Hand-over note: visit to the regional tourism authority

They are preparing a joint tender for visitor centres, museums and town halls. Desks are short-staffed, and children walk past the information posts. They want a child-height reception guide robot on wheels that greets people, talks, leads them to the right place, and turns and nods its head.

What they told me:

- **Quantity and price:** 1,500 a year. The price ceiling leaves us about 1,300 euros of works cost for each.
- **Size:** no taller than 1.2 m. It must turn on the spot in their existing gate lanes, 460 mm between the rails.
- **Mass:** 22 kg at most, as staff lift it into a van.
- **Screen:** at least 7 inches, for ticket codes and video calls. Its middle must be 0.8 to 1.05 m up, for children and wheelchair users.
- **Driving:** at least 0.6 m/s on polished stone, ramps of 1:12, and bevelled sills 10 mm high.
- **Energy:** six hours on a charge at a mean 35 W. It goes back to charge by itself, and also takes their 24 V chargers with a 5.5 x 2.5 mm plug.
- **Head:** at least 50 degrees to each side, 10 down and 15 up.
- **Safety:** it stops before open stairs, and when anything presses on its base with 40 N. Staff need an emergency stop. Where hard parts close on each other, they want the 25 mm finger gap of ISO 13854, or less than 15 N.
- **Stability:** a child pushing its shoulders with 50 N should not tip it over.
- **Care:** wiped down daily. Their own technicians must reach the fuse and the electronics by taking off one cover.

Points go to price first, then to safety around children. How we build it, and with whom, is open.

## Design

**What the halls ask of it**

The lane sets the base, the screen height sets the head, and children set the forces. I plan for 19 kg (186 N). Load cases are a 1:12 ramp, a 10 mm sill, a stop from full speed and a 50 N push at the shoulders.

**Design decisions**

1. **The screen is the face.** A chest tablet would sit near 620 mm, below the 800 mm limit. An 8-inch display in the head has its middle at 930 mm, and the robot ends at about 1,050 mm. The arms are fixed pads: moving arms would cost two more drives and add finger traps.

2. **A rounded-square base.** It is 376 mm across its flats and 415 across its corners. In the lane it drives with 42 mm free on each side, and turns with 22.

3. **Two driven wheels in the middle, castors before and behind.** It then turns about its own centre. If all wheels were rigid, a front castor on a 10 mm sill would lift the axle by 10 x 147/250 = 5.9 mm and leave the drives in the air. Sprung castors would let the tall body sway. So the castors are rigid and the drives are sprung: motors and battery ride on a steel rocker that pivots 100 mm ahead of the axle. The wheels drop 12 mm and rise 6; the crest of a 1:12 ramp takes about 5.

4. **How hard the tyres press.** The coil spring gives 53 N, 62 mm from the pivot, so 33 N at the tyres. The rocker's weight adds an estimated 47 N. That makes 80 N at rest. In a stop the floor pulls the tyres back 57 mm below the pivot, which takes 37 x 57/100 = 21 N off. So with friction of 0.63 they skid at 37 N, and an estimated 11 N stays on the rear castor. More spring would lift it.

5. **Brushed gearmotors.** The ramp needs 186 x 0.083 + 4 = 19 N, or 0.67 N·m a wheel. Each 24 V, 30 W motor gives 2.1 N·m rated, of which I count on 1.5. At 100 rpm a 140 mm tyre runs 0.73 m/s. If a tyre carries the whole robot, its load 15 mm beyond the shaft's shoulder bends the 8 mm end at 55 MPa. At 4 N·m the key presses the cast aluminium wheel with 1,000 N on 0.8 x 14 mm, 89 MPa.

6. **The rim is the bumper.** It floats on four rubber mounts, 7 N/mm together. Leaf springs hold four switches closed until the rim lifts them off, within 4 mm, so at 28 N. A broken wire stops the robot too. At 0.2 m/s it carries 0.38 J, which mounts and skidding tyres absorb in about 8 mm of the 10.7 mm stroke. At full speed they can't, so that speed needs a clear view.

7. **Seeing stairs and people.** A laser scanner looks through an open slit, 180 to 196 mm up. Two distance sensors look down through it at the floor 510 mm from the middle. Stopping from 0.73 m/s takes 0.73²/(2 x 1.95) = 137 mm. Without their echo the robot keeps to 0.2 m/s, where it stops in 10 mm; eight cliff sensors look down ahead of the wheels, the end ones 23 mm ahead of the corner wheels' axles.

8. **A column carries, the shells only cover.** Load-bearing shells would have to stay on during service. A 40 mm aluminium extrusion stands on the upper of two steel decks. A 50 N push at the head stresses it by about 5 MPa; its screw ports and tapped 5 mm walls set the size. The chassis is 4.76 mm steel, which takes M4 threads directly and keeps weight low.

9. **The head turns on a hollow spindle.** A servo on the axis would block the cables. Acetal gears, 24 and 48 teeth, put it 36 mm aside and leave a 16 mm bore for five cables. The servo's 2 N·m becomes 4 at the neck; current is limited to 1 rated and 3 peak. At 3 N·m a tooth carries 125 N, about 31 MPa. Two 6805 bearings stand 30 mm apart; 50 N at the face loads the upper one with 355 N.

10. **The nod pushes up only.** Coupled directly, 4 N·m at a chin 0.11 m out would press with 36 N. So the servo's arm lifts the head by a cross rod, and an 8 N spring draws it down. With the head's weight, that is an estimated 5 N on a hand, and 7 in the deepest bow. Lifting a 1.5 kg head whose centre is an estimated 20 mm ahead of the axis and 57 above it takes 0.3 N·m, and about 0.5 in the deepest bow; the servo, rated 2, is limited to 1.5; the spring pulls only between arm and head. The yoke is bent aluminium, with flanged ball bearings.

11. **Supply.** The 24 V, 12 Ah pack holds 288 Wh; 80% of it lasts 6.6 hours at 35 W. Two contacts under the chassis serve a dock, and a socket on the back takes the existing plug. The stop button opens two relays in series, and the motors' windings are then shorted as a brake.

12. **Cables.** Two bundles rise through grommets just ahead of the rear posts, in line with them from the scanner, which is blind there anyway, then up the column's back. Loops at neck and pitch axis take up motion; longer ones let the back covers be laid aside.

**Making 1,500 a year**

- Shells: moulded ABS, 3 mm on base, skirt and torso and about 2.5 elsewhere, with draft and screw bosses along the mould's opening. Windows and light guides: polycarbonate. The volume pays for moulds.
- Chassis, decks, brackets: laser-cut and bent steel, zinc-plated. Yoke, head frame, board and shoulder plates: aluminium sheet. Stamping dies would not pay; bends have an inside radius of one thickness.
- Column: extruded. Posts and corner axles: sawn bar, tapped; the axles also get milled flats.
- Yaw housing and pivot blocks: milled. Spindle, spacer, pins and charge contacts: turned.
- Gears: turned and hobbed acetal.
- Wheels: die-cast, with the tyre cured on.
- Springs: coiled. Bumper leaves: formed hard stainless strip.
- Boards: etched FR4. Pads: foam. Charge blocks: laser-cut acetal.
- Bought: motors, two equal servos, castors, bearings, battery, scanner, cameras, display, computer, speakers, switches.

**Assembly**

1. Build the rocker with both drives; fit it and its spring to the chassis.
2. Add castors, corner wheels, bumper switches, rim mounts and charge contacts.
3. Fit tray, battery and strap, then posts and mid deck with the scanner.
4. Lower rim, cover and light ring over them.
5. Fit the top deck with column and gussets, then the skirt.
6. Fit brackets and boards; plug in the harness.
7. Add the yaw unit, torso and shoulder cap.
8. Fit the yoke and nod servo, slide on the head frame with the face, put in the second pivot pin, hook on the nod spring, then close the head.

For service, four screws free the torso's back and bare the fuse, both main boards and the amplifier. Four more, from below, let the chassis out.

**Check against the brief**

None of the changes asked for below is in the model that follows; all of them hold up its release.

- Height 1.2 m: met, about 1,050 mm.
- Lane 460 mm: met, 415.
- Mass 22 kg: met on the estimate of 19; to be weighed.
- Screen: met, 8 inches at 930 mm.
- Speed: to be tested on polished stone. The drives give 0.73 m/s, but the robot uses it only with a clear way and the floor's echo, which a shiny floor may not return.
- Ramp and sill: to be tested. On the ramp torque suffices, 0.67 of 1.5 N·m, and so does the wheels' drop, 12 mm where a sill takes 5.9; the push and grip to climb a sill's bevel have to be worked out. With the tyres on a 10 mm sill, though, the rocker meets its upper stop at 6 mm and the body rocks on them: its rise must grow to 10 mm, with more room under the mid deck. The charge contacts hang 15 mm above the floor, 5 over a sill.
- Six hours: met by calculation, 6.6. The socket and the contacts for a dock are fitted, but the return by itself is missed: the dock, with the beacon that the robot's receivers look for, has still to be worked out. The buyer must also be asked whether the existing chargers' end voltage and current suit a lithium-ion pack.
- Head: met, 60 degrees aside, 15 down, 20 up.
- Stairs: to be tested on dark and shiny floors.
- Touch at 40 N: 28 calculated on the rim; to be tested all round. Missed on the cover above the rim, which works no switch: an overhanging edge is left to the scanner, which sees only what stands 188 mm up. The cover too must trip a stop below 40 N, with room to move together with the light band that stands on it. A foot below the scanner's beam can be met at full speed, with 5.1 J that the rim can't absorb: sensors for low things ahead must be added.
- Emergency stop: met on the level; missed on a 1:12 ramp, where the robot then creeps at an estimated 30 mm/s, as there is no holding brake. Each drive needs a spring-applied brake that holds without power and can be let off by hand, to push the robot away; its room, current and cost have to be worked out.
- Finger traps: missed at the nape, elsewhere to be tested. The neck slot's hard front edge stays 25 mm off the collar, and the chin relies on its low force. The nape, 80 mm from the axis, moves with the servo's force. Looking 20 degrees up, the head's centre stands about over the axis and takes nothing off it, so at the full 4 N·m the nape would press with 4/0.08 = 50 N. The limit of 1.5 N·m leaves 1.5/0.08 = 19 N. It must come down to 1 N·m, which leaves 12.5 N and still lifts the head; a test finger and a measurement have to confirm it.
- Push of 50 N: missed. With wheels held it stands at most 186 x 133/780 = 32 N, less what its lean costs. At this mass, 50 N needs wheels 210 mm out, beyond the base itself. Four corner wheels, 2 mm off the floor, give what the base has room for. The shoulders must come down to 660 mm (screen at 810), ballast must bring it to the full 22 kg, and the lines between its outer wheels must then lie 50 x 660/216 = 153 mm out, plus the lean. Whether such a base still turns in the lane has to be worked out.
- One cover: met for the fuse, both main boards and the amplifier; missed for the computer in the head, which needs other covers off. Before the column, the amplifier would need the chest off too. So it stands behind, on a tongue that rises from the main boards' full plate, 4 mm clear of the shoulder plate. Lower shoulders shorten the column, so the room for all three boards then has to be worked out again; a question to the buyer is whether the computer may keep covers of its own.
- Wiping: not shown. The shells are smooth, but the slit, the head's vent and the speaker slots stay open; drip guards behind them have to be worked out, and plastics and paint tried with the cleaner in use.
- Cost: not costed, so the ceiling of 1,300 euros isn't shown to hold; all parts, with the changes above, have to be priced at 1,500 a year. Fixed arms, brushed motors, equal servos and sheet metal without dies serve it.

A further trade-off: without power the head may sink onto its padded stop.

design.py (build123d, millimetres) builds the pieces and their assembly, and ends with product, the parts list, where each made piece names the folder of its shop programs. Its other words: bodies: what moves as one, the first standing still; joins: how the copies of a body hold; joints: a tree, each at 0 in the pose drawn; holds_by: the pair that keeps a setting, or hand, or load; lifted: off the floor for this move; flexible: thin and springy; stops: copies that meet at the end of a range; couples: gears, screws, belts and cables; followers: pushed along until they touch; rolls: how it runs on the floor; springs: their two ends; cables: drawn only; order: each copy with the way it comes from, and how far; show: about six seconds of the product at work; along: threaded on before the wire is fixed; limbs: a latch, tab or flap that bends as part of its piece; yearly: how many are made in a year; spec: the ratings, loads, sizes and flows of such a product; drives: what moves each axis. Part 1 of 5:

FILE: design.py
"""Child-height reception guide robot: differential base, waisted body, head that turns and nods. It faces +x."""
import functools
import math
from itertools import accumulate

from build123d import *


SIDES = (1, -1)  # left, right
X, Y, Z = Vector(1, 0, 0), Vector(0, 1, 0), Vector(0, 0, 1)
UP, DOWN = (Align.CENTER, Align.CENTER, Align.MIN), (Align.CENTER, Align.CENTER, Align.MAX)
PLATE, THICK, MEDIUM, LIGHT, THIN = 4.76, 3.04, 2.28, 1.9, 1.52  # 3/16 plate, and sheet gauges 11, 13, 14 and 16; bends have an inside radius of one thickness
CLEAR = {2: 2.2, 2.5: 2.9, 3: 3.4, 4: 4.5, 5: 5.5, 6: 6.6, 8: 9}  # clearance holes by thread
WALL, HEAD_WALL = 3, 2.5
COVE, FOLD_R = WALL / 2, 6  # inside radius where two walls of a moulding meet, and in a shallow fold
DRAFT = math.tan(math.radians(1.1))  # on bosses and wells
LEAN = math.tan(math.radians(1.5))  # on a half shell at its split
BOSS_D, PILOT = 6.5, 2.3  # for 2.9 tapping screws
WELL_BORE, WELL_WALL, WELL_FLOOR = {3: 7, 4: 8.8}, 1.7, 2.5  # sunk screw seats, by thread
LAP, SEAM, WINDOW_GAP = 3, 0.6, 0.3  # lap joint of the half shells; the seam takes up the scatter of the bent brackets
CLINCH = {3: (4.2, 6.3, 1.5), 4: (5.4, 7.9, 2), 5: (6.4, 8.7, 2)}  # self-clinching nuts and standoffs, by thread: hole, and the nut's body and height
PILOT_PLAY = 0.3  # round a spigot in a laser-cut hole

# Heights of the frame
CHASSIS_TOP = 26
LOWER_POST, UPPER_POST, COLUMN_L, GUSSET_H = 133, 42, 499, 144
CHASSIS_Z = CHASSIS_TOP - PLATE
MID_DECK_Z = CHASSIS_TOP + LOWER_POST
MID_DECK_TOP = MID_DECK_Z + LIGHT
TOP_DECK_Z = MID_DECK_TOP + UPPER_POST
TOP_DECK_TOP = TOP_DECK_Z + THICK
WAIST_Z = TOP_DECK_TOP + GUSSET_H
SHOULDER_Z = TOP_DECK_TOP + COLUMN_L
SHOULDER_TOP = SHOULDER_Z + PLATE

# Axes
NECK_X = -35
PITCH_Z = 870
TRACK, WHEEL_D, WHEEL_W = 290, 140, 30
AXLE_Z = WHEEL_D / 2
CASTOR_X = 125
COLUMN_X, COLUMN_W = 15, 40

# Base: a rounded square in plan
BASE_FULL = 2.8  # 2 is a circle, 6 nearly a square
RIM_Z, RIM_TOP, RIM_RAKE = 20, 67, 0.075
RIM_HALF, RIM_TOP_HALF, RIM_OPENING = 188, 184, 168
RIM_GAP = 3  # the rim floats so far under the cover
RIM_SCREWS, RIM_LOBE, RIM_NOTCH = [(90 * a, 156 * b) for a in SIDES for b in SIDES], 15, (WHEEL_D + 23, TRACK + WHEEL_W + 24, 12)
COVER_TOP, COVER_OPENING = 180, 122
COVER_ROWS = [(RIM_TOP + RIM_GAP, -178, 178, 178, BASE_FULL, RIM_RAKE), (105, -173, 175, 174, BASE_FULL, RIM_RAKE / 2), (140, -167, 168, 167, BASE_FULL, 0), (172, -160, 160, 160, BASE_FULL, 0)]  # z, back, front, half width, fullness, rake
COVER_SCREWS = [(45 * a, 130 * b) for a in SIDES for b in SIDES]
RING_Z, RING_HALF, RING_WALL, RING_LIP, RING_OPENING = 196, 147.8, 2.8, 3.6, 138  # the light band; under it the slit stands open
RING_STRUTS = [(x, y * side) for x, y in ((80, 132), (-52, 140)) for side in SIDES]
STRUT_HOLE = 4  # in the cover under each strut, wide because the two mouldings shrink differently

# Skirt and torso
SKIRT_Z, SKIRT_TUCK = 204, 26
HEM_Z, HEM_RAKE = 402, 0.55
SKIRT_ROWS = [(192, -149, 149, 149, 2.8, 0), (207, -147, 148, 147, 2.8, 0), (221, -142, 145, 143, 2.8, 0), (241, -131, 136, 133, 2.7, 0), (268, -113, 118, 115, 2.6, 0), (300, -96, 102, 99, 2.5, 0),
              (325, -88, 97, 92, 2.4, 0), (352, -84, 95, 89, 2.4, 0), (392, -88, 96, 90, 2.4, 0.27), (434, -102, 97, 92, 2.4, HEM_RAKE)]
SKIRT_SENSOR_Z, SKIRT_SENSOR_D = 301, 7
SKIRT_SCREWS = [(COLUMN_X + 14 * a, 36 * b) for a in SIDES for b in SIDES]
TORSO_ROWS = [(330, -90, 105, 95), (400, -94, 108, 99), (460, -104, 108, 106), (495, -113, 107, 110), (540, -122, 106, 115), (620, -129, 104, 121), (680, -131, 100, 122), (725, -129, 94, 121), (780, -122, 83, 116)]  # z, back, front, half width
TORSO_FULL = {1: 2.8, -1: 2.5}  # front, rear
SPLIT_X, SPLIT_Z, SPLIT_RAKE = -48, 700, 0.08  # the split runs under the arm pads
NECKLINE = [(-150, 767), (-80, 764), (-20, 757), (40, 741), (110, 710)]  # x, z of the torso's top edge
CHEST_Z, CHEST_W, CHEST_H = 624, 82, 17
BRACKET_Z = (505, 665)
FRONT_TAB_X, FRONT_TAB_Y, REAR_TAB_X, REAR_TAB_Y = 76, 58, -98, 35
PANEL_X, PANEL_Z, PANEL_W, PANEL_H, PANEL_T = -114, 618, 136, 44, 2.5  # switch recess in the back
PANEL_HOLES = ((0, 16.2), (40, 20), (-33, 16.2), (-57, 12.2))  # y and size for stop button, main switch, brake release and charge socket
SPEAKER_X, SPEAKER_Y, SPEAKER_Z, SPEAKER_EARS = -106, 34, 558, 58
RANGE_CAMERA_X, RANGE_CAMERA_EARS = 82, 102
ARM_FOOT = [(-44, 743), (-10, 741), (20, 715), (41, 652), (54, 585), (54, 535), (36, 507), (6, 510), (-24, 534), (-46, 575), (-59, 636), (-63, 706)]  # x, z
ARM_FLAT = [(-38, 727), (-19, 719), (0, 700), (13, 654), (22, 604), (23, 574), (16, 559), (-3, 562), (-22, 577), (-35, 602), (-45, 644), (-51, 700)]
ARM_Y, ARM_GAP = 131, 0.4
ARM_SCREWS = [(-22, 695), (-2, 595)]

# Shoulder cap and neck
CAP_RIM, CAP_SWEEP = (779, -119, 60, 95, 2.4, 0.07), 10  # its widest place lies so far behind its middle
CAP_FLOOR, CAP_FLOOR_R, CAP_HOLE = 771, 64, 50
CAP_SCREWS = [(NECK_X + 30 * a, 35 * b) for a in SIDES for b in SIDES]
NECK_R, NECK_FOOT_R, NECK_TOP = 48, 60, 805
SHIELD_R, SHIELD_REACH, SHIELD_RAKE = 80, 72, 10  # bowl about the pitch axis; it reaches so many degrees up, and more behind than in front
NAPE_X, NAPE_UP = -20, 15  # from here its rim climbs to so far above the axis, and closes the nape in the deepest bow
THROAT_X, THROAT_RAKE = 54, 20  # from here its rim climbs forward at so many degrees, and stays at the chin pad when the head looks up
NECK_HOLE, COLLAR_SCREWS = 46, [(36 * a, 9 * b) for a in SIDES for b in SIDES]
YOKE_Z = NECK_TOP + HEAD_WALL

# Head
FACE_X, FACE_Z, FACE_TILT, FACE_FULL = 40, 926, 17.5, 3.3
FACE_HALF_H, FACE_HALF_W, FACE_R, FACE_CROWN = 110, 111, 1500, 5
FACE = Plane((FACE_X, 0, FACE_Z), Y, X.rotate(Axis.Y, -FACE_TILT))  # its y runs up the face
CAMERA_UP, LIGHT_SENSOR_Y = 96, -20
HEAD_FRONT_ROWS = [(NECK_X - 5, 926.5, 0, 124, 125, 3.2), (-3, 926.5, 8, 124, 124, 3.2), (23, 925, 15, 123, 122.5, 3.25), (34, 924.5, 17, 120, 120.5, 3.3), (38.5, 925.5, FACE_TILT, 117, 118, 3.3),
                   (FACE_X, FACE_Z, FACE_TILT, FACE_HALF_H + 4, FACE_HALF_W + 4, FACE_FULL)]  # x and z of the middle, tilt, half height, half width, fullness
HEAD_REAR_ROWS = [(NECK_X + 5, 926.5, 0, 124.3, 125.2, 3.2), (-58, 927.5, 0, 119.5, 122, 3.1), (-87, 932, 0, 105, 114, 2.9), (-115, 937, 0, 85, 101, 2.8), (-133, 942, 0, 70, 89, 2.8), (-139, 932, 0, 54, 83, 2.7),
                  (-154, 940, 0, 39, 66, 2.7), (-164, 946, 0, 22, 41, 2.4), (-168, 948, 0, 6, 10, 2)]
NECK_SLOT_FRONT, NECK_SLOT_BACK, NECK_SLOT_HALF = 96, 60, 54  # its front edge stays 25 off the collar in the deepest bow (ISO 13854)
CHIN_BACK, CHIN_HALF, CHIN_TOP, CHIN_BORE, SHIELD_GAP = 25, 68, 824, 112, 2  # the soft pad in the front of that slot
SLOT_TAPER, HOLE_TAPER = 0.0009, 0.0016  # the share that the head's openings lose with each mm from the split
SIDE_HOLE = [(-88, 935), (-78, 963), (-58, 975), (-35, 981), (-14, 972), (-1, 939), (14, 896), (9, 868), (-12, 857), (-35, 852), (-58, 863), (-78, 896)]  # under the cheeks
CHEEK = [(-112, 962), (-106, 997), (-68, 1010), (-30, 1008), (-8, 992), (6, 950), (23, 890), (34, 842), (12, 827), (-32, 830), (-72, 852), (-100, 900)]  # x, z
EAR = [(-96, 950), (-90, 974), (-63, 982), (-38, 978), (-20, 966), (-7, 938), (8, 895), (12, 865), (-5, 853), (-33, 857), (-62, 878), (-85, 915)]
EAR_FLAT = [(-90, 949), (-85, 970), (-61, 976), (-38, 972), (-22, 962), (-11, 939), (-1, 912), (0, 894), (-13, 884), (-36, 885), (-59, 894), (-79, 920)]
EAR_Y, EAR_RISE, EAR_CAP_H, EAR_SEAT, CHEEK_WALL = 127, 5, 3, 3, 2.2
CHEEK_GAP, CHEEK_LAND = 0.5, (0.4, 1)  # to the helmet; the land that blunts the cheek's rim, wide and high
EAR_SCREWS = [(-66, 948), (-30, 950), (-22, 903)]
EAR_PEGS, PEG_D, PEG_GROMMET = [(-49, 961), (-16, 926), (-52, 903)], 4.5, (6, 4, 1.5, 1.5)  # pegs in grommets: hole, bore, panel, rear lip
EAR_LIGHT, EAR_CABLE = (-47, 924), (-47, 941)
LIGHT_L, LIGHT_W, LIGHT_HOLES = 48, 16, 40  # light board

# Inside the head, in the face's plane
DISPLAY_W, DISPLAY_H, DISPLAY_T, DISPLAY_FEET, DISPLAY_UP = 183, 141, 6, 2, 4
WEB_DEPTH, TRAP_FLOOR, FRAME_HALF, EAR_POST = 10, 2, 45, 50
EAR_POST_Y = FRAME_HALF + MEDIUM + EAR_POST
FACE_SCREWS = [(35 * side, up) for side in SIDES for up in (90, -84)]
DISPLAY_SCREWS = [(33 * side, up) for side in SIDES for up in (68, -36)]
MICROPHONE_UP, MICROPHONE_PITCH, MODULE_SCREWS = -84, 36, 16
RIBBON_UP, MICROPHONE_LEAD_Y = -18, 16  # the microphones' lead runs up between display and web, clear of the neck shield, to the ribbon's slot
COMPUTER_W, COMPUTER_H, COMPUTER_UP, COMPUTER_HOLES, COMPUTER_CLINCH = 76, 57, 28, (68, 49), 8
FRAME_UP = (-46, 78)
FRAME_TAB_X, FRAME_TAB_Y, FRAME_TAB_Z = -88, 58, 955

# Inside the base
EDGE_BREAK = 0.4  # round both faces of the chassis, by which the robot is lifted
CHASSIS_HALF, CHASSIS_SIDE, CHASSIS_CORNER, MID_DECK_HALF, TOP_DECK_HALF = 174, 450, 112, 146, 125  # the arcs of the chassis's sides and corners follow the rim's wall
POSTS, POST_AF, POST_TAP, POST_STUD = [(78 * a, 92 * b) for a in SIDES for b in SIDES], 12.7, 14, 20
MOTOR_Y, MOTOR_D, MOTOR_PILOT, MOTOR_PCD, MOTOR_L = 122, 42, 25, 35, 114
SHAFT_D, SHAFT_L, SHAFT_SHOULDER, KEY, KEY_L = 8, 30, 8, 2, 16  # key to DIN 6885
RELIEF, RELIEF_W, STUD_CHAMFER = {4: 2.9}, 1.6, 0.6
TYRE_T, HUB_D, HUB_L = 6, 16, 22.3
WHEEL_GATE, GATE_PAD, GATE_DRAFT = (22, 1.8), 0.5, math.tan(math.radians(10))  # wide and deep; the gate is trimmed flush with a pad on the rim, which the tyre covers
TRAY_Z, MOUNT_HALF, MOUNT_FOOT = 99, 45, 26
MOUNT_SCREWS, TRAY_SCREWS, MOUNT_SCREW_Y = (-33, -11, 11, 33), (-22, 22), 107
TRAY_BACK = -33  # the tray's wings and the strap reach from here to the brackets' front
BATTERY_X, BATTERY_L, BATTERY_W, BATTERY_H, FOAM, FOAM_SQUEEZED, PAD_CORNER = 27, 130, 160, 44, 2, 1.5, 5
CASTOR_D, CASTOR_H, CASTOR_TRAIL, CASTOR_STEM = 50, 70, 22, 8
BRIDGE_HALF, BRIDGE_FOOT, BRIDGE_SCREW_Y, BRIDGE_SCREWS = 51, 73, 66, (CASTOR_X - 14, CASTOR_X + 14)
TIP_WHEELS, TIP_WHEEL_D, TIP_WHEEL_W, TIP_HUB, TIP_CLEAR = [(133 * a, 94 * b) for b in SIDES for a in SIDES], 50, 18, (14, 20), 2  # anti-tip wheels in the corners, just clear of the floor
TIP_AXLE_D, TIP_AXLE_L, TIP_AXLE_FLAT, TIP_AXLE_SCREWS, TIP_WINDOW = 7.938, 41, 10.2, 31, 21
TIP_AXLE_Z = TIP_CLEAR + TIP_WHEEL_D / 2
ROCKER_X, ROCKER_Z, ROCKER_FLOOR, ROCKER_RANGE = 100, 57, 39.5, (-7, 3.5)  # drives and battery swing about this pivot, by 12 down and 6 up at the wheels
ROCKER_BEAM, ROCKER_WING = (-2, 54), 97  # the rocker plate's beam lies between these x, and its wings beyond this y
WING_WINDOW, TYRE_WINDOW = (-48, 22), 132  # wings and tyres dip through the chassis
ROCKER_TOP = ROCKER_FLOOR + THICK
ARM_END, ARM_ROOT = 9, 36  # of the motor brackets' arms: round the pivot, and high at the root
BUSH, BUSH_FLANGE, BUSH_FLOAT = (10, 8, 7.5), (15, 1), 0.25  # outside, bore, length; across, thick
ROCKER_POST, ROCKER_POST_SCREWS, ROCKER_POST_TAP = (25.4, 15.875, 40), 14, 14  # long, thick, high
ROCKER_POST_FACE = MOTOR_Y - BUSH_FLANGE[1] - BUSH_FLOAT
BUFFER_D, BUFFER_H, DROOP_BUFFERS, BUMP_BUFFERS = 12, 6, [(45, 60 * side) for side in SIDES], [(42.5, 70 * side) for side in SIDES]
SPRING_X, SPRING_D, SPRING_WIRE, SPRING_COILS, SPRING_FREE = 38, 18, 1.6, 7, 58  # 2.2 N/mm and 53 N; with the rocker's weight, 80 N on the two tyres, which skid in a stop before the rear castor lifts
SPRING_POST, SPRING_POST_TAP, SPRING_WASHER = (10, 50), 12, (20, 5.3, 1.2)
SPRING_L = CHASSIS_TOP + SPRING_POST[1] - ROCKER_TOP
RIM_MOUNT_D, RIM_MOUNT_H, RIM_MOUNT_TAP = 15, 25, 4  # the rim is the bumper, and floats on four rubber mounts, 7 N/mm in all
RIM_SEAT = CHASSIS_TOP + RIM_MOUNT_H
BUMPER_TRAVEL = (-10.7, 11.1)  # to the chassis's edge; a switch opens within the first 4
BUMPER_R, BUMPER_ASIDE = 181, 8  # the switches lie so far out along the diagonals, and so far beside them
MICROSWITCH, MICROSWITCH_HOLES = (19.8, 10.2, 6.4), 9.5
PLUNGER_X, PLUNGER_D, PLUNGER_PRESSED, PLUNGER_TRAVEL = -2.5, 2, 7.9, 1  # it switches halfway
LEAF_T, LEAF_EDGES, LEAF_ROOT, LEAF_FOOT = 0.3, (-1.7, 2.5), 27, 7  # a leaf spring holds each plunger in, until the rim pushes on its finger
FINGER_X, FINGER_REACH, FINGER_TOE, LEAF_PRELOAD, LEAF_SWING = -13, 20.5, 5, 8, 13
DROP_TURNS, DROP_R, DROP_DIP = (30, -30), 103, 28  # the drop sensors look ahead through the middle of the slit, at the floor 510 from the robot's middle
DROP_FOOT, DROP_SEAT, DROP_W, DROP_SCREWS, DROP_EARS, DROP_NOTCH = 18, 10, 34, 18, 26, (116, 22)
CLIFF_END, CLIFF_TYRE = (156, 67), (75, 148)  # cliff sensors at the base's ends, and in each tyre's track for an edge that is met at a shallow angle
CLIFF_SENSORS, CLIFF_BODY, CLIFF_EARS = [(x * a, y * b) for x, y in (CLIFF_END, CLIFF_TYRE) for b in SIDES for a in SIDES], (7, 13), 22  # these look straight down through the chassis, ahead of every wheel
CHARGE_X, CHARGE_Y, CHARGE_SCREWS, CHARGE_T, CHARGE_HOLE = -75, 66, 36, 4, 22  # the blocks lie on the chassis; only their contacts reach through it, 6 under all steel beside them
CONTACT_D, CONTACT_H, CONTACT_STUD, CONTACT_CHAMFER = 15, 11, 12, 1.5
SCANNER_X, SCANNER_HOLES = 62, 40
RING_LIGHTS = [(110, 0, 90), (0, 112, 0), (-110, 0, 90), (0, -112, 0)]  # x, y, turn
DOCK_RECEIVERS = [(-116, 38), (-116, -38)]
DECK_WAYS, DECK_WAY, WAY_LINING = [Pos(-52, 75 * side) * Rot(0, 0, -33 * side) for side in SIDES], (42, 24), 2  # cable ways, in line with the scanner and the rear posts
BOARD_CLINCH, LIGHT_CLINCH = 8, 10  # lengths of the self-clinching M3 standoffs
RING_LIGHT_Z = TOP_DECK_Z + LIGHT_CLINCH

# Boards
BOARD_T, BOARD_L, BOARD_W, BOARD_HOLES, BOARD_Y, BOARD_Z = 1.6, 120, 80, (112, 72), 46, 585  # power and motion boards stand behind the column, under the torso's back
BOARD_PLATE_Z = (BOARD_Z - 45, BOARD_Z, BOARD_Z + 45)
POWER_PLUGS = {"battery": (-53.5, -4.5), "socket": (-54.5, 12), "pads": (-43, 34), "switch": (-43, -33), "stop": (-25.5, -35), "motors": (-9, -33), "logic": (18, -34), "signals": (-9, 18),
               "head": (55, 8), "amplifier": (55, 20)}  # x (up), y on the board
MOTION_PLUGS = {"motors": (-9, 33), "logic": (18, 34), "signals": (36, 34.5), "yaw": (55, 23), "pitch": (55, 10), "link": (55, -2), "lights": (55, -14), "scanner": (46, -35), "skirt": (-55, 0),
                "left front cliff": (-55, 12), "left rear cliff": (-55, 24), "right front cliff": (-55, -12), "right rear cliff": (-55, -24), "left drop": (-47, 12), "right drop": (-47, 2),
                "left front tyre": (35.5, 11), "left rear tyre": (46, 15), "right front tyre": (35.5, -5), "right rear tyre": (19, -17),
                "left receiver": (-27, 35), "right receiver": (35, -35), "release": (-22, -1),
                "left front bumper": (-37, 35), "left rear bumper": (-46, 35), "right front bumper": (25, -35), "right rear bumper": (16, -35), "left motor": (-42, -34), "right motor": (0, -34)}
AMPLIFIER_PLUGS = {"supply": (-24, 0), "audio": (24, 0), "left": (-4, 16), "right": (-4, -16)}
LIGHT_PLUGS = {"in": (-10, 4.6), "out": (10, 4.6)}

# Column
COLUMN_WALL, COLUMN_TAP, COLUMN_PORTS = 5, 14, [(COLUMN_X + 13 * a, 13 * b) for a in SIDES for b in SIDES]
GUSSET_FOOT, GUSSET_TOP, GUSSET_Y, GUSSET_HOLES = 110, 48, 46, (30, 114)
GUSSET_SCREWS = [(COLUMN_X + 42 * a, 36 * b) for a in SIDES for b in SIDES]
BRACKET_H, BRACKET_HOLES = 32, 18
TIES_Z, HARNESS_D, CABLE_BEND = (400, 460), 15, 3.5  # cables bend round so many diameters
HARNESS = [(-64, 22, 92), (-64, 22, 116), (-78, 22, 130), (-118, 22, 130), (-132, 36, 130), (-132, 56, 130), (-118, 70, 130), (-69, 76, 130), (-55, 77, 144),  # the left one: a slack loop behind the battery,
           (-55, 77, 226), (-30, 8, 315), (-12.5, 8, 378), (-12.5, 8, 476), (-48, 8, 528)]  # then through both decks and up the back of the column
BATTERY_CORNER, DECK_CORNER, WAIST_CORNER = 3, 9, 11  # where leads join it
AMPLIFIER_Z, AMPLIFIER_Y, AMPLIFIER_L, AMPLIFIER_W, AMPLIFIER_HOLES = 688, 70, 76, 44, 68  # over the power board, beside shell bracket and shoulder plate

# Neck
MODULE, PINION_TEETH, GEAR_TEETH, BACKLASH, GEAR_W = 1, 24, 48, 0.15, 12
GEAR_CENTRES = MODULE * (PINION_TEETH + GEAR_TEETH) / 2
YAW_BEARING, BEARING_PITCH = (25, 28.8, 37, 7), 30  # 6805: bore, inner ring, outside, width
HOUSING_W, HOUSING_H, HOUSING_FLOOR, HOUSING_PILOT, HOUSING_BORE = 46, 41, 4, 38, 34
HOUSING_CORNER, HOUSING_PILOT_H, HOUSING_CHAMFER = 4, 2, 0.5
HOUSING_SCREWS = [(18 * a, 18 * b) for a in SIDES for b in SIDES]
LOWER_BEARING_Z = SHOULDER_TOP + HOUSING_FLOOR - 0.1  # 0.1 of end float
UPPER_BEARING_Z = LOWER_BEARING_Z + BEARING_PITCH
HOUSING_TOP = SHOULDER_TOP + HOUSING_H
SPINDLE_BORE, SPINDLE_MOUTH, SPINDLE_SHOULDER, SPINDLE_BODY, SPINDLE_PILOT, GEAR_SEAT = 16, 17.5, 28.5, 42, 20, 24.9
YOKE_SCREWS, YOKE_TAP = [(11 * a, 11 * b) for a in SIDES for b in SIDES], 10
STOP_Z, STOP_HALF, STOP_W, STOP_H = HOUSING_TOP + 11.8, 27, 18, 16
STOP_PIN_D, STOP_PIN_L, STOP_PIN_SEAT, STOP_PIN_FOOT, STOP_BUFFER = 6, 22, 5.97, 12, (8, 5.8, 12)  # its blind hole ends short of the cable bore
REAMER_RUN, DRILL_POINT = 0.5, 0.3
SERVO_W, SERVO_L, SERVO_H, SERVO_END = 30, 48, 30, 12
SERVO_LEAD, LEAD_GROMMET = (-92, 28), (12, 8)
SERVO_HOLES = [(x, 12 * side) for x in (-9, 33) for side in SIDES]
HORN_D, HORN_H, HORN_PCD, HORN_PILOT = 22, 4, 16, 6
PINION_H, GEAR_HUB_D, GEAR_HUB_H, GEAR_SCREW_HOLE = 17, 33, 9, 3.1
PINION_Z = SHOULDER_TOP - HORN_H - PINION_H
GEAR_Z = PINION_Z + 0.5
SPINDLE_Z = GEAR_Z - GEAR_HUB_H
YOKE_HALF, YOKE_W, IDLE_ARM, SERVO_SPACER = 35, 44, 18, 10
PITCH_BEARING, BEARING_FLANGE, PITCH_SEAT = (8, 10.6, 16, 5), (18, 1.1), 15.99  # F688 in a light press, with its flange on the yoke
HORN_Y = YOKE_HALF - THICK - SERVO_SPACER + HORN_H
PIVOT_HEAD_D, PIVOT_HEAD_H, PIVOT_FLATS, PIVOT_KEY = 10, 2, 6, 7
PIVOT_CHAMFER, PIVOT_FLOAT = 0.8, 0.5  # the float at each pin's shoulder takes up the scatter of the bent yoke and frame
BLOCK_BACK, BLOCK_FRONT, BLOCK_H, BLOCK_CORNER, BLOCK_SLOT, BLOCK_SCREWS = 8, 14, 29, 4, 6.03, [(8, 8.5 * way) for way in SIDES]
BLOCK_FLARE = (4, 2)  # lead-in of the slot: long, and wider on each side
ROD_R, ROD_ANGLE, ROD_D, ROD_BUFFER = 45, -25, 8, (11, 7.7, 10)  # the pitch stop's rod, about the pitch axis
PITCH_RANGE, PITCH_OVERRUN = (-15, 20), 1.5
NOD_HUB_D, NOD_ARM_W, NOD_ARM_ANGLE, NOD_ARM_KNEE, NOD_FOOT = 23, 9, -92, 26, 12  # the servo's arm lifts the head by that rod, and draws it down only through a spring
ANCHOR_R, ANCHOR_D, ANCHOR_GROOVE, ANCHOR_REACH, ANCHOR_STUD = 40, 5, 3, 6, 3
NOD_SPRING_D, NOD_SPRING_WIRE, NOD_SPRING_COILS, NOD_SPRING_FREE = 10, 0.9, 20, 22  # 0.44 N/mm and 8 N; with the head's weight, 10 N on a hand under the chin


# ---------------------------------------------------------------- sculpted shapes

def smooth(rows, count):
    """So many rows at even steps, on curves that pass through the given ones and never overshoot them."""
    steps = [math.dist(a[:5], b[:5]) for a, b in zip(rows, rows[1:])]
    rates = [[(v - u) / h for u, v in zip(a, b)] for a, b, h in zip(rows, rows[1:], steps)]
    slopes = [rates[0], *([2 * p * q / (p + q) if p * q > 0 else 0 for p, q in zip(a, b)] for a, b in zip(rates, rates[1:])), rates[-1]]
    starts, out = [0, *accumulate(steps)], []
    for i in range(count):
        s = i * starts[-1] / (count - 1)
        k = max(j for j in range(len(steps)) if starts[j] <= s)
        t, h = (s - starts[k]) / steps[k], steps[k]
        out.append([(1 + 2 * t) * (1 - t) ** 2 * a + t * (1 - t) ** 2 * h * p + t * t * (3 - 2 * t) * b + t * t * (t - 1) * h * q for a, b, p, q in zip(rows[k], rows[k + 1], slopes[k], slopes[k + 1])])
    return out


def oval(angle, full):
    """A point on the unit superellipse."""
    c, s = math.cos(math.radians(angle)), math.sin(math.radians(angle))
    r = (abs(c) ** full + abs(s) ** full) ** (-1 / full)
    return r * c, r * s


ROUND = range(180, 540, 10)


def plan(z, back, front, half, full, rake=0):
    """A ring of points round the body; with rake it falls toward the front."""
    return [Vector(x := (front + back) / 2 + (front - back) / 2 * u, half * v, z - rake * x) for u, v in (oval(a, full) for a in ROUND)]


def square(z, half, rake=0):
    return plan(z, -half, half, half, BASE_FULL, rake)


def loop(points):
    return Wire([Edge.make_spline(points, periodic=True, parameters=list(range(len(points) + 1)))])


def bow(points):
    return Wire([Edge.make_spline(points, parameters=list(range(len(points)))), Edge.make_line(points[-1], points[0])])


def middle(points):
    return sum(points, Vector()) / len(points)


def facing(points):
    return sum((a.cross(b) for a, b in zip(points, points[1:] + points[:1])), Vector()).normalized()


def is_flat(points, normal):
    return all(abs((p - points[0]).dot(normal)) < 1e-6 for p in points)


def skin(*runs):
    """A solid whose surface is lofted through runs of rings. Each run is one face, and starts where the last one ended. It closes on its first ring, or ends in two flat lids."""
    faces, rings = [], runs[0]
    for run in runs[1:]:
        rings = [rings[-1], *run]
        if len(rings) == 2 and is_flat(rings[0] + rings[1], facing(rings[0])):
            inner, outer = sorted(map(loop, rings), key=lambda wire: wire.length)
            faces.append(Face(outer, [inner]))
        else:
            faces += Shell.make_loft([loop(r) for r in rings], ruled=len(rings) == 2).faces()
    if runs[0][0] is not runs[-1][-1]:
        faces += [Face(loop(runs[0][0])), Face(loop(runs[-1][-1]))]
    return Solid(Shell(faces)).fix()


def inset(rings, wall, closed=True):
    """The rings of the inner face of a wall. The first and last stay flat."""
    count, out = len(rings[0]), []
    beside = lambda k, size, wrap: ((k - 1) % size, (k + 1) % size) if wrap else (max(k - 1, 0), min(k + 1, size - 1))
    for i, ring in enumerate(rings):
        (a, b), normals = beside(i, len(rings), False), []
        for k in range(count):
            c, d = beside(k, count, closed)
            normals.append((ring[d] - ring[c]).cross(rings[b][k] - rings[a][k]).normalized())
        way = math.copysign(wall, sum(n.dot(p - middle(ring)) for n, p in zip(normals, ring)))
        moved = [p - n * way for p, n in zip(ring, normals)]
        if i in (0, len(rings) - 1):
            moved = [p - facing(ring) * (p - middle(moved)).dot(facing(ring)) for p in moved]
        out.append(moved)
    return out


def cove(before, corner, after):
    """The rings of the radius that takes the place of a corner between two other rings."""
    arcs = []
    for a, p, b in zip(before, corner, after):
        back, on = (a - p).normalized(), (b - p).normalized()
        leg = COVE / math.tan(math.radians(back.get_angle(on)) / 2)
        arcs.append(Edge.make_tangent_arc(p + back * leg, -back, p + on * leg))
    return [[arc.position_at(k / 4) for arc in arcs] for k in range(5)]


def contour(points, inward=0.0):
    """An outline seen from the side, as close x, z pairs, drawn in by so much."""
    curve = loop([Vector(x, 0, z) for x, z in points]).edge().geom_adaptor()
    fine = [Vector(curve.Value(k / 3)) for k in range(3 * len(points))]
    moved = [p + facing(fine).cross(b - a).normalized() * inward for a, p, b in zip(fine[-1:] + fine, fine, fine[1:] + fine[:1])]
    return [(p.X, p.Z) for p in moved]


def at_y(outline, y):
    return [Vector(x, y, z) for x, z in outline]


def flank(body, x, z):
    """How far a body reaches to the left at that place."""
    return max(point.Y for point, _ in body.find_intersection_points(Axis((x, 0, z), Y)))


def across(*edges):
    """The prism over an outline drawn in side view."""
    return Solid.extrude(Face(Wire(edges)).moved(Pos(0, -300, 0)), Y * 600)


def lines(*points):
    return [Edge.make_line((a[0], 0, a[1]), (b[0], 0, b[1])) for a, b in zip(points, points[1:])]


def cone(at, way, length, d, draft=DRAFT):
    """A round that starts at a seat and widens along way."""
    return Solid.make_cone(d / 2, d / 2 + draft * length, length, Plane(at, z_dir=way))


def rod(at, way, length, d):
    return Solid.make_cylinder(d / 2, length, Plane(at, z_dir=way))


def slot_cone(plane, length, wide, high, corner, draft=LEAN):
    """A block with round corners that widens from the plane."""
    rims = [Wire.make_rect(wide + 2 * more, high + 2 * more) for more in (0, draft * length)]
    rims = [Face(rim).fillet_2d(corner + more, Face(rim).vertices()).outer_wire() for rim, more in zip(rims, (0, draft * length))]
    return Solid.make_loft([plane * rims[0], plane.offset(length) * rims[1]], ruled=True)


def add_wells(seats, way, within=None, thread=4):
    """Sunk screw seats, each given as its point and length; they open along way."""
    bore = WELL_BORE[thread]
    add([cone(at, way, length, bore + 2 * WELL_WALL) & within if within else cone(at, way, length, bore + 2 * WELL_WALL) for at, length in seats])
    add([cone(Vector(at) + way * WELL_FLOOR, way, length + 5, bore) + rod(Vector(at) - way, way, WELL_FLOOR + 2, CLEAR[thread] + 0.3) for at, length in seats], mode=Mode.SUBTRACT)


def add_bosses(seats, way, within=None):
    """Bosses for tapping screws, each given as its seat, its length and the depth of its hole; their roots lie along way."""
    add([cone(at, way, length, BOSS_D) & within if within else cone(at, way, length, BOSS_D) for at, length, _ in seats])
    add([cone(Vector(at) + way * depth, -way, depth + 0.5, PILOT - 0.1, 0.009) for at, _, depth in seats], mode=Mode.SUBTRACT)


def reach(body, start, way):
    """How far it is from start, along way, to a body's face."""
    return min(d for point, _ in body.find_intersection_points(Axis(start, way)) if (d := (point - Vector(start)).dot(way)) > 0)


def edges_at(builder, *points):
    """The edge that passes nearest to each point."""
    return [min(builder.edges(), key=lambda edge: edge.distance_to(point)) for point in points]


# ---------------------------------------------------------------- base mouldings

def make_base_rim():
    """The bumper. It stands on rubber mounts, and gives until its wall meets the chassis's edge."""
    top = lambda down, half: square(RIM_TOP - down, half, RIM_RAKE)
    foot = square(RIM_Z + 1.5, RIM_HALF)
    with BuildPart() as rim:
        add(skin([foot], [top(2.5, RIM_TOP_HALF)], [top(0.8, RIM_TOP_HALF - 0.8), top(0, RIM_TOP_HALF - 2.5)], [top(0, RIM_OPENING)], [top(WALL, RIM_OPENING + 0.2)],
                 [top(WALL, RIM_TOP_HALF - WALL)], [square(RIM_Z, RIM_HALF - WALL)], [square(RIM_Z, RIM_HALF - 1.2)], [foot]))
        with BuildSketch(Plane.XY.offset(RIM_TOP)):  # room for the wheels
            RectangleRounded(*RIM_NOTCH)
        extrude(amount=15, both=True, mode=Mode.SUBTRACT)
        flange = Solid.extrude(Face(loop(top(0, RIM_TOP_HALF))), -Z * WALL)
        add([rod((x, y, RIM_SEAT), Z, RIM_TOP, RIM_LOBE) & flange for x, y in RIM_SCREWS])
        add_wells([((x, y, RIM_SEAT), RIM_TOP - RIM_RAKE * x - RIM_SEAT - WALL / 2) for x, y in RIM_SCREWS], Z)
        fillet(edges_at(rim, top(WALL, RIM_TOP_HALF - WALL)[1]), COVE)
    return rim.part


def make_base_cover():
    outside = [plan(*row) for row in smooth(COVER_ROWS, 6)]
    inside = [plan(z, back + WALL, front - WALL, half - WALL, full, rake) for z, back, front, half, full, rake in smooth(COVER_ROWS, 6)]
    edge, under = COVER_ROWS[-1][3], COVER_TOP - WALL
    with BuildPart() as cover:
        add(skin([outside[0]], outside[1:], [square(COVER_TOP - 3.8, edge - 1.8), square(COVER_TOP - 1.1, edge - 4.8), square(COVER_TOP, edge - 9)], [square(COVER_TOP, COVER_OPENING)], [square(under, COVER_OPENING + 0.2)],
                 [square(under, edge - 9)], [square(under - 0.8, edge - 6.4), square(under - 2.5, edge - 4.3), inside[-1]], inside[-2::-1], [outside[0]]))
        add_wells([((x, y, MID_DECK_TOP), under + 1 - MID_DECK_TOP) for x, y in COVER_SCREWS], Z)
        with Locations(*[(x, y, COVER_TOP) for x, y in RING_STRUTS]):
            Cylinder(STRUT_HOLE / 2, 3 * WALL, mode=Mode.SUBTRACT)
    return cover.part


def make_ring_window():
    """The light band at the skirt's foot, on four struts. Scanner, drop sensors and dock receivers look through the open slit under it."""
    top, lip, foot = SKIRT_Z - SEAM, RING_HALF - WALL - 1, square(RING_Z, RING_HALF - 0.2)
    with BuildPart() as ring:
        add(skin([foot], [square(top, RING_HALF)], [square(top, lip)], [square(top + RING_LIP, lip - 0.8)], [square(top + RING_LIP, lip - 2.4)], [square(top, lip - 2.6)], [square(top, RING_OPENING)],
                 [square(top - RING_WALL, RING_OPENING + 0.2)], [square(top - RING_WALL, RING_HALF - RING_WALL - 0.5)], [square(RING_Z, RING_HALF - RING_WALL - 0.3)], [foot]))
        add_bosses([((x, y, COVER_TOP), top - 1 - COVER_TOP, top - RING_WALL - COVER_TOP) for x, y in RING_STRUTS], Z)
    return ring.part


# ---------------------------------------------------------------- skirt

def hem(x, above=0):
    return HEM_Z + above - HEM_RAKE * x


@functools.cache
def skirt_body(wall=0):
    rings = [plan(*row) for row in smooth(SKIRT_ROWS, 22)]
    return Solid.make_loft([loop(r) for r in (inset(rings, wall) if wall else rings)])


def skirt_layer():
    return across(*lines((-220, SKIRT_Z), (220, SKIRT_Z), (220, hem(220, SKIRT_TUCK)), (-220, hem(-220, SKIRT_TUCK)), (-220, SKIRT_Z)))


def skirt_web():
    """The floor across the waist, with the way for the column and the harness."""
    z, back, front, half, full, _ = SKIRT_ROWS[7]
    with BuildPart() as web:
        extrude(Face(loop(plan(WAIST_Z, back + 1.5, front - 1.5, half - 1.5, full))), WALL, Z)
        with BuildSketch(Plane.XY.offset(WAIST_Z)):
            with Locations((COLUMN_X - 8, 0)):
                RectangleRounded(COLUMN_W + 38, COLUMN_W + 6, 2)
            with Locations(*SKIRT_SCREWS):
                Circle(CLEAR[5] / 2)
        extrude(amount=WALL, mode=Mode.SUBTRACT)
    return web.part


def skirt_sensor_hole():
    return cone((SKIRT_ROWS[5][2] - 8, 0, SKIRT_SENSOR_Z), X, 16, SKIRT_SENSOR_D, 0.009)


def skirt_rooms():
    """The hollows under and over the web, rounded where it meets the wall."""
    with BuildPart() as rooms:
        add(skirt_body(WALL))
        add(skirt_web(), mode=Mode.SUBTRACT)
        fillet(edges_at(rooms, *[(SKIRT_ROWS[7][2], 0, z) for z in (WAIST_Z, WAIST_Z + WALL)]), COVE)
    return rooms.part


def make_skirt():
    with BuildPart() as skirt:
        add(skirt_body() & skirt_layer())
        add(skirt_rooms(), mode=Mode.SUBTRACT)
        add(skirt_sensor_hole(), mode=Mode.SUBTRACT)
    return skirt.part


# ---------------------------------------------------------------- torso

def split_x(z, ahead=0):
    return SPLIT_X + ahead + SPLIT_RAKE * (SPLIT_Z - z)


@functools.cache
def torso_body(side, wall=0):
    """The front (1) or rear (-1) half, run on a little past the split."""
    rings = []
    for z, back, front, half in smooth(TORSO_ROWS, 16):
        depth = (front if side > 0 else back) - split_x(z)
        points = [Vector(split_x(z) + depth * u, (half - LEAN * abs(depth * u)) * v, z) for u, v in (oval(a, TORSO_FULL[side]) for a in range(-90, 91, 9))]
        past = split_x(z) - points[1].X
        rings.append([Vector(split_x(z, past), -half - LEAN * abs(past), z), *points, Vector(split_x(z, past), half + LEAN * abs(past), z)])
    return Solid.make_loft([bow(r) for r in (inset(rings, wall, closed=False) if wall else rings)])


def neckline():
    return Edge.make_spline([(x, 0, z) for x, z in NECKLINE])


def torso_layer():
    (x0, z0), (x1, z1) = NECKLINE[0], NECKLINE[-1]
    return across(neckline(), *lines((x1, z1), (x1, hem(x1)), (x0, hem(x0)), (x0, z0)))


def split_slab(start, end):
    return across(*lines((split_x(300, start), 300), (split_x(300, end), 300), (split_x(800, end), 800), (split_x(800, start), 800), (split_x(300, start), 300)))


def arm_seat(x, z):
    """y of the flat that an arm pad's screw bears on, inside the front shell."""
    return math.floor(min(flank(torso_body(1, WALL), x + 4, z + dz) for dz in (-5, 5))) - 1.5


def chest_plane(x):
    return Plane((x, 0, CHEST_Z), Y, X)


def torso_front_moulding():
    core = torso_body(1, WALL / 2 - 0.1)
    with BuildPart() as shell:
        add(torso_body(1) & torso_layer() & split_slab(0, 200))
        add(torso_body(1, WALL), mode=Mode.SUBTRACT)
        add(core & split_slab(-1, LAP + SEAM), mode=Mode.SUBTRACT)
        seats = [(FRONT_TAB_X, FRONT_TAB_Y * side, z) for side in SIDES for z in BRACKET_Z] + [(RANGE_CAMERA_X, RANGE_CAMERA_EARS / 2 * side, CHEST_Z) for side in SIDES]
        add_bosses([(seat, 35, reach(torso_body(1, WALL), seat, X) - 1.5) for seat in seats], X, core)
        add([slot_cone(Plane((x - 5, (arm_seat(x, z) + 5) * side, z), Y, X), 40, 10, 10, 1, 0.01) & core for x, z in ARM_SCREWS for side in SIDES])
        add(slot_cone(chest_plane(RANGE_CAMERA_X + 5), 25, CHEST_W, CHEST_H, 4), mode=Mode.SUBTRACT)
    return shell.part


def make_torso_front():
    with BuildPart() as shell:
        add(torso_front_moulding())
        add([rod((x, -150, z), Y, 300, CLEAR[3]) for x, z in ARM_SCREWS], mode=Mode.SUBTRACT)
    return shell.part


def make_torso_rear():
    core, back = torso_body(-1, WALL / 2 + 0.2), Plane((PANEL_X, 0, PANEL_Z), Y, -X)
    with BuildPart() as shell:
        add(torso_body(-1) & torso_layer() & split_slab(-200, LAP))
        add(torso_body(-1, WALL), mode=Mode.SUBTRACT)
        add(split_slab(-SEAM, LAP + 1) - torso_body(1, WALL / 2 + 0.2), mode=Mode.SUBTRACT)
        add_wells([((REAR_TAB_X, REAR_TAB_Y * side, z), 40) for side in SIDES for z in BRACKET_Z], -X, core)
        seats = [(SPEAKER_X, SPEAKER_Y * side, SPEAKER_Z + SPEAKER_EARS / 2 * way) for side in SIDES for way in SIDES]
        add_bosses([(seat, 30, reach(torso_body(-1, WALL), seat, -X) - 0.5) for seat in seats], -X, core)
        add(slot_cone(back.offset(-PANEL_T), 30, PANEL_W + 5, PANEL_H + 5, 14.5) & core)
        add(slot_cone(back, 30, PANEL_W, PANEL_H, 12), mode=Mode.SUBTRACT)
        sill = back.from_local_coords((0, PANEL_H / 2))
        root = sill - Z * PANEL_T
        fillet(edges_at(shell, sill, root - X * reach(torso_body(-1, WALL), root, -X)), COVE)  # all round the recess, at its floor and at its root
        fillet(edges_at(shell, root + X * PANEL_T), COVE + PANEL_T)
        with BuildSketch(Plane.YZ.offset(PANEL_X)):
            for y, d in PANEL_HOLES:
                with Locations((y, PANEL_Z)):
                    Circle(d / 2)
        extrude(amount=3, both=True, mode=Mode.SUBTRACT)
        add([slot_cone(Plane((SPEAKER_X - 8, SPEAKER_Y * side, SPEAKER_Z + 7 * k), Y, -X), 20, 30, 2.6, 1.2, DRAFT) for side in SIDES for k in range(-2, 3)], mode=Mode.SUBTRACT)  # speaker slots
    return shell.part


def make_chest_window():
    with BuildPart() as window:
        add(slot_cone(chest_plane(RANGE_CAMERA_X + 5), 25, CHEST_W - 1.1, CHEST_H - 0.2, 3.9) & torso_body(1, 0.3))
        add(torso_body(1, WALL - 0.2), mode=Mode.SUBTRACT)
    return window.part


@functools.cache
def make_left_arm_pad():
    """A fixed wing with a flat top, on the side of the chest."""
    host, wall = torso_body(1), HEAD_WALL
    foot, foot_in = ([Vector(x, flank(host, x, z) + ARM_GAP, z) for x, z in contour(ARM_FOOT, k)] for k in (0, 1.6))
    top, top_in = at_y(contour(ARM_FLAT), ARM_Y), at_y(contour(ARM_FLAT, 1), ARM_Y - wall)
    lip = [p + (q - p) * 0.03 + Y * 2.2 for p, q in zip(foot, top)]
    swell = lambda a, b: [[p + (q - p) * t + Y * (q.Y - p.Y) * 0.5 * t * (1 - t) for p, q in zip(a, b)] for t in (0.33, 0.67, 1)]
    with BuildPart() as pad:
        add(skin([top], [*swell(lip, top)[1::-1], lip], [foot], [foot_in], swell(foot_in, top_in)))
        seats = [(x, max(flank(host, x + dx, z + dz) for dx in (-3, 3) for dz in (-3, 3)), z) for x, z in ARM_SCREWS]
        add_bosses([(seat, ARM_Y - 1 - seat[1], ARM_Y - 1.6 - seat[1]) for seat in seats], Y)
    return pad.part


def make_right_arm_pad():
    with BuildPart() as pad:
        add(mirror_of(make_left_arm_pad()))
    return pad.part


def mirror_of(part):
    return part.mirror(Plane.XZ)


# ---------------------------------------------------------------- shoulder cap and neck

def cap_foot(inward, up):
    """A ring just inside the torso's top edge."""
    edge, rows, ring = [neckline().position_at(k / 130) for k in range(131)], smooth(TORSO_ROWS, 450), []
    for angle in ROUND:
        side, z = (1 if math.cos(math.radians(angle)) > 0 else -1), SHOULDER_Z
        u, v = oval(angle, TORSO_FULL[side])
        for _ in range(4):
            _, back, front, half = min(rows, key=lambda row: abs(row[0] - z))
            depth = abs((front if side > 0 else back) - split_x(z))
            x = split_x(z) + (depth - inward) * u
            a, b = next((a, b) for a, b in zip(edge, edge[1:]) if b.X >= x)
            z = a.Z + (b.Z - a.Z) * (x - a.X) / (b.X - a.X)
        ring.append(Vector(x, (half - inward - LEAN * abs(depth * u)) * v, z + up))
    return ring


def make_shoulder_cap():
    z, back, front, half, full, rake = CAP_RIM
    swept = [CAP_SWEEP * (1 - oval(angle, full)[0] ** 2) for angle in ROUND]
    rim = lambda inward, down: [p + Vector(-aft, 0, rake * (NECK_X + aft)) for p, aft in zip(plan(z - down, back + inward, front - inward, half - inward, full, rake), swept)]
    circle = lambda r, height: plan(height, NECK_X - r, NECK_X + r, r, 2)
    swell = lambda a, b: [[p + (q - p) * t + Z * (q.Z - p.Z) * 0.25 * t * (1 - t) for p, q in zip(a, b)] for t in (0.33, 0.67)]
    edge, under = WALL + 0.7, CAP_FLOOR - HEAD_WALL
    foot, crease, crease_in = cap_foot(edge, -3), cap_foot(edge + 0.2, 1.5), cap_foot(edge + 2.3, 0)
    bevel_in = swell(crease_in, rim(2.5, 2.8))[::-1]
    ridge = cove(circle(CAP_FLOOR_R, under), rim(2.5, 2.8), bevel_in[0])
    with BuildPart() as cap:
        add(skin([foot], [crease], [*swell(crease, rim(0, 1)), rim(0, 1)], [rim(1.5, 0.2), rim(4, 0)], [circle(CAP_FLOOR_R, CAP_FLOOR)], [circle(CAP_HOLE / 2, CAP_FLOOR)], [circle(CAP_HOLE / 2 + 0.1, under)],
                 [circle(CAP_FLOOR_R, under)], ridge[:1], ridge[1:], [*bevel_in, crease_in], [cap_foot(edge + 2, -3)], [foot]))
        fillet(edges_at(cap, (NECK_X, CAP_FLOOR_R, CAP_FLOOR)), FOLD_R)
        add_wells([((x, y, SHOULDER_TOP), under + 1 - SHOULDER_TOP) for x, y in CAP_SCREWS], Z)
    return cap.part


def make_neck_collar():
    foot, waist, under = CAP_FLOOR + 1, CAP_FLOOR + 16, NECK_TOP - HEAD_WALL
    with BuildPart() as collar:
        with BuildSketch(Plane.XZ):
            with BuildLine():
                Polyline((NECK_R + 0.3, waist), (NECK_R - 0.3, NECK_TOP), (NECK_HOLE / 2, NECK_TOP), (NECK_HOLE / 2, under), (NECK_R - 0.2 - HEAD_WALL, under), (NECK_R + 0.3 - HEAD_WALL, waist))
                RadiusArc((NECK_R + 0.3 - HEAD_WALL, waist), (NECK_FOOT_R - 4.5, foot), -18.5)
                Polyline((NECK_FOOT_R - 4.5, foot), (NECK_FOOT_R, foot), (NECK_FOOT_R - 0.1, foot + 1))
                RadiusArc((NECK_FOOT_R - 0.1, foot + 1), (NECK_R + 0.3, waist), 16)
            make_face()
        revolve(axis=Axis.Z)
        fillet(edges_at(collar, (0, NECK_R - HEAD_WALL, under)), COVE)
        add_bosses([((x, y, under - 6), 7, 10) for x, y in COLLAR_SCREWS], Z)
    return collar.part

def make_neck_shield():
    """A bowl about the pitch axis; with the chin pad it closes the slot under the head"""
    at = lambda r, z: (math.sqrt(r * r - (PITCH_Z - z) ** 2), z)
    rim = lambda x: (x, PITCH_Z - SHIELD_R * math.cos(math.radians(SHIELD_REACH)) - x * math.tan(math.radians(SHIELD_RAKE)))
    inner, belt, top, past = SHIELD_R - HEAD_WALL, PITCH_Z - SHIELD_R * LEAN, PITCH_Z + 2 * NAPE_UP, SHIELD_R + 2
    throat = (past, rim(THROAT_X)[1] + (past - THROAT_X) * math.tan(math.radians(THROAT_RAKE)))
    with BuildPart() as shield:
        with BuildSketch(Plane.XZ):
            with BuildLine():
                Polyline(at(inner, YOKE_Z), (NECK_HOLE / 2, YOKE_Z), (NECK_HOLE / 2, NECK_TOP), at(SHIELD_R, NECK_TOP))
                RadiusArc(at(SHIELD_R, NECK_TOP), at(SHIELD_R, belt), -SHIELD_R)
                Polyline(at(SHIELD_R, belt), (SHIELD_R + LEAN * (top - belt), top), (inner + LEAN * (top - belt), top), at(inner, belt))
                RadiusArc(at(inner, belt), at(inner, YOKE_Z), inner)
            make_face()
        revolve(axis=Axis.Z)
        fillet(edges_at(shield, (0, *at(inner, YOKE_Z))), FOLD_R)
        with BuildSketch(Plane.XZ) as side:
            Polygon((-past, CAP_FLOOR), (past, CAP_FLOOR), throat, rim(THROAT_X), rim(NAPE_X), (-past, PITCH_Z + NAPE_UP), align=None)
            fillet(side.vertices().filter_by(lambda v: abs(v.X) < SHIELD_R), 30)
        extrude(amount=past, both=True, mode=Mode.INTERSECT)
        with Locations(*[(x, y, NECK_TOP) for x, y in COLLAR_SCREWS]):
            Cylinder(CLEAR[3] / 2, 3 * HEAD_WALL, mode=Mode.SUBTRACT)
    return shield.part


# ---------------------------------------------------------------- head

def head_ring(x, z, tilt, high, wide, full):
    return [Vector(x, 0, z) + Z.rotate(Axis.Y, -tilt) * high * u + Y * wide * v for u, v in (oval(a, full) for a in ROUND)]


@functools.cache
def head_body(side, wall=0):
    """The front (1) or rear (-1) half, run on a little past the split."""
    rings = [head_ring(*row) for row in (smooth(HEAD_FRONT_ROWS, 20) if side > 0 else smooth(HEAD_REAR_ROWS, 24))]
    return Solid.make_loft([loop(r) for r in (inset(rings, wall) if wall else rings)])


def head_slab(start, end):
    return Solid.make_box(end - start, 400, 400, Plane((NECK_X + start, -200, PITCH_Z - 150)))


def head_openings(side):
    """The slot for the neck, a hole under each cheek, and the room of the neck shield. Slot and holes narrow away from the split, for the mould to shut off"""
    narrow = lambda x, taper: 1 - side * taper * (x - NECK_X)
    slot = [Vector(x := NECK_X + (NECK_SLOT_FRONT if u > 0 else NECK_SLOT_BACK) * u, NECK_SLOT_HALF * narrow(x, SLOT_TAPER) * v, CAP_FLOOR)
            for u, v in (oval(a, 4 if 270 < a < 450 else 2.3) for a in ROUND)]
    hole = [(x, FACE_Z + (z - FACE_Z) * narrow(x, HOLE_TAPER)) for x, z in SIDE_HOLE]
    ball, top = Solid.make_sphere(SHIELD_R + SHIELD_GAP, Plane((NECK_X, 0, PITCH_Z), Z, Y)), CHIN_TOP if side > 0 else PITCH_Z - 20
    return [Solid.extrude(Face(loop(slot)), Z * (top - CAP_FLOOR)), Solid.extrude(Face(loop(at_y(hole, -200))), Y * 400)], ball


def face_ball(under):
    """The sphere that lies so far under the face window's surface."""
    return Solid.make_sphere(FACE_R - under, Plane(FACE.origin + FACE.z_dir * (FACE_CROWN - FACE_R), Y, FACE.y_dir))


def face_prism(more):
    """The face's outline, drawn along the way that the mould opens."""
    ring = lambda x: [FACE.from_local_coords(((FACE_HALF_W + more + x * LEAN) * v, (FACE_HALF_H + more + x * LEAN) * u, 0)) + X * x for u, v in (oval(a, FACE_FULL) for a in ROUND)]
    return Solid.make_loft([loop(ring(-10)), loop(ring(10))], ruled=True)


def face_point(y, up, depth=0):
    return FACE.from_local_coords((y, up, -depth))


def along_x(sketch, depth):
    """A sketch on the face's plane, drawn so far to each side along the way that the mould opens."""
    return [Solid.extrude((FACE * face).moved(Pos(-depth, 0, 0)), X * 2 * depth) for face in sketch.faces()]


def make_head_front():
    bed = HEAD_WALL + 0.1  # the window lies in 0.1 of glue
    above = lambda depth: Solid.make_box(400, 400, 40, Plane(face_point(-200, -200, depth), Y, FACE.z_dir))
    trap = lambda y, up, rise: Plane(face_point(y, up, WEB_DEPTH) - X * 3 + Z * rise, Y, X)
    with BuildSketch() as holes:
        with Locations((0, DISPLAY_UP)):
            RectangleRounded(DISPLAY_W + 2, DISPLAY_H + 4, 2)
        with Locations((LIGHT_SENSOR_Y / 2, CAMERA_UP)):
            SlotCenterToCenter(-LIGHT_SENSOR_Y, 10)
        with Locations((0, MICROPHONE_UP)):
            SlotCenterToCenter(MICROPHONE_PITCH, 6)
    with BuildPart() as shell:
        add(head_body(1) & head_slab(0, 200))
        add(face_prism(WINDOW_GAP) & face_ball(bed))
        add(face_prism(WINDOW_GAP) - face_ball(bed), mode=Mode.SUBTRACT)
        add(head_body(1, HEAD_WALL) & face_ball(bed + HEAD_WALL), mode=Mode.SUBTRACT)
        add(head_body(1, HEAD_WALL / 2 - 0.1) & head_slab(-1, LAP + SEAM), mode=Mode.SUBTRACT)
        add([*head_openings(1)[0], *along_x(holes.sketch, 10)], mode=Mode.SUBTRACT)
        add([slot_cone(trap(y, up, 1), 15, 9.2, 10.8, 3.2) & above(WEB_DEPTH) & face_ball(bed + 1) for y, up in FACE_SCREWS])  # traps for nuts, which lie flat on the head frame
        add([(slot_cone(trap(y, up, 1), 19, 5.5, 7.1, 1.5) & above(WEB_DEPTH - TRAP_FLOOR)) + slot_cone(trap(y, up, 0.3), 9, 3.2, 4, 1.5) for y, up in FACE_SCREWS], mode=Mode.SUBTRACT)
        fillet(edges_at(shell, face_point(0, FACE_HALF_H + 2 * HEAD_WALL, bed + HEAD_WALL)), COVE)  # behind the bezel
    return shell.part


def make_chin_pad():
    """Soft foam, glued into the chin. It fills the front of the neck's slot, and gives to a finger that lies against the collar in a bow"""
    with BuildPart() as pad:
        with Locations((NECK_X + CHIN_BACK, 0, CHIN_TOP)):
            Box(NECK_SLOT_FRONT, 2 * CHIN_HALF, CHIN_TOP - CAP_FLOOR, align=(Align.MIN, Align.CENTER, Align.MAX))
        add(head_body(1, HEAD_WALL + 0.1) & face_ball(2 * HEAD_WALL + 0.2), mode=Mode.INTERSECT)
        add([head_openings(1)[1], cone((NECK_X, 0, CHIN_TOP), -Z, 40, CHIN_BORE), rod((NECK_X, 0, PITCH_Z), -Z.rotate(Axis.Y, PITCH_RANGE[0]), 100, 2 * (NECK_R + SHIELD_GAP))], mode=Mode.SUBTRACT)
    return pad.part


def make_head_rear():
    core = head_body(-1, HEAD_WALL / 2 + 0.2)
    with BuildPart() as shell:
        add(head_body(-1) & head_slab(-200, LAP))
        add(head_body(-1, HEAD_WALL), mode=Mode.SUBTRACT)
        add(head_slab(-SEAM, LAP + 1) - head_body(1, HEAD_WALL / 2 + 0.2), mode=Mode.SUBTRACT)
        for opening in head_openings(-1):
            add(opening, mode=Mode.SUBTRACT)
        add_wells([((FRAME_TAB_X, FRAME_TAB_Y * side, FRAME_TAB_Z), 75) for side in SIDES], -X, core)
        add([slot_cone(Plane((-125, 0, 904 + 7 * k), Y, -X), 45, 44, 2.6, 1.2, 0.009) for k in range(4)], mode=Mode.SUBTRACT)  # the computer's vent
    return shell.part


def make_face_window():
    ports = [(0, CAMERA_UP, 6.4), (LIGHT_SENSOR_Y, CAMERA_UP, 2.5), *((MICROPHONE_PITCH / 2 * side, MICROPHONE_UP, 1.6) for side in SIDES)]
    with BuildPart() as window:
        add(face_prism(0) & face_ball(0))
        add(face_ball(HEAD_WALL), mode=Mode.SUBTRACT)
        add([rod(face_point(y, up) - X * 8, X, 16, d) for y, up, d in ports], mode=Mode.SUBTRACT)  # camera, light sensor, microphones
    return window.part


@functools.cache
def head_rows():
    return [row for row in smooth(HEAD_REAR_ROWS, 200)[::-1] if row[0] < NECK_X] + [row for row in smooth(HEAD_FRONT_ROWS, 200) if row[0] > NECK_X]
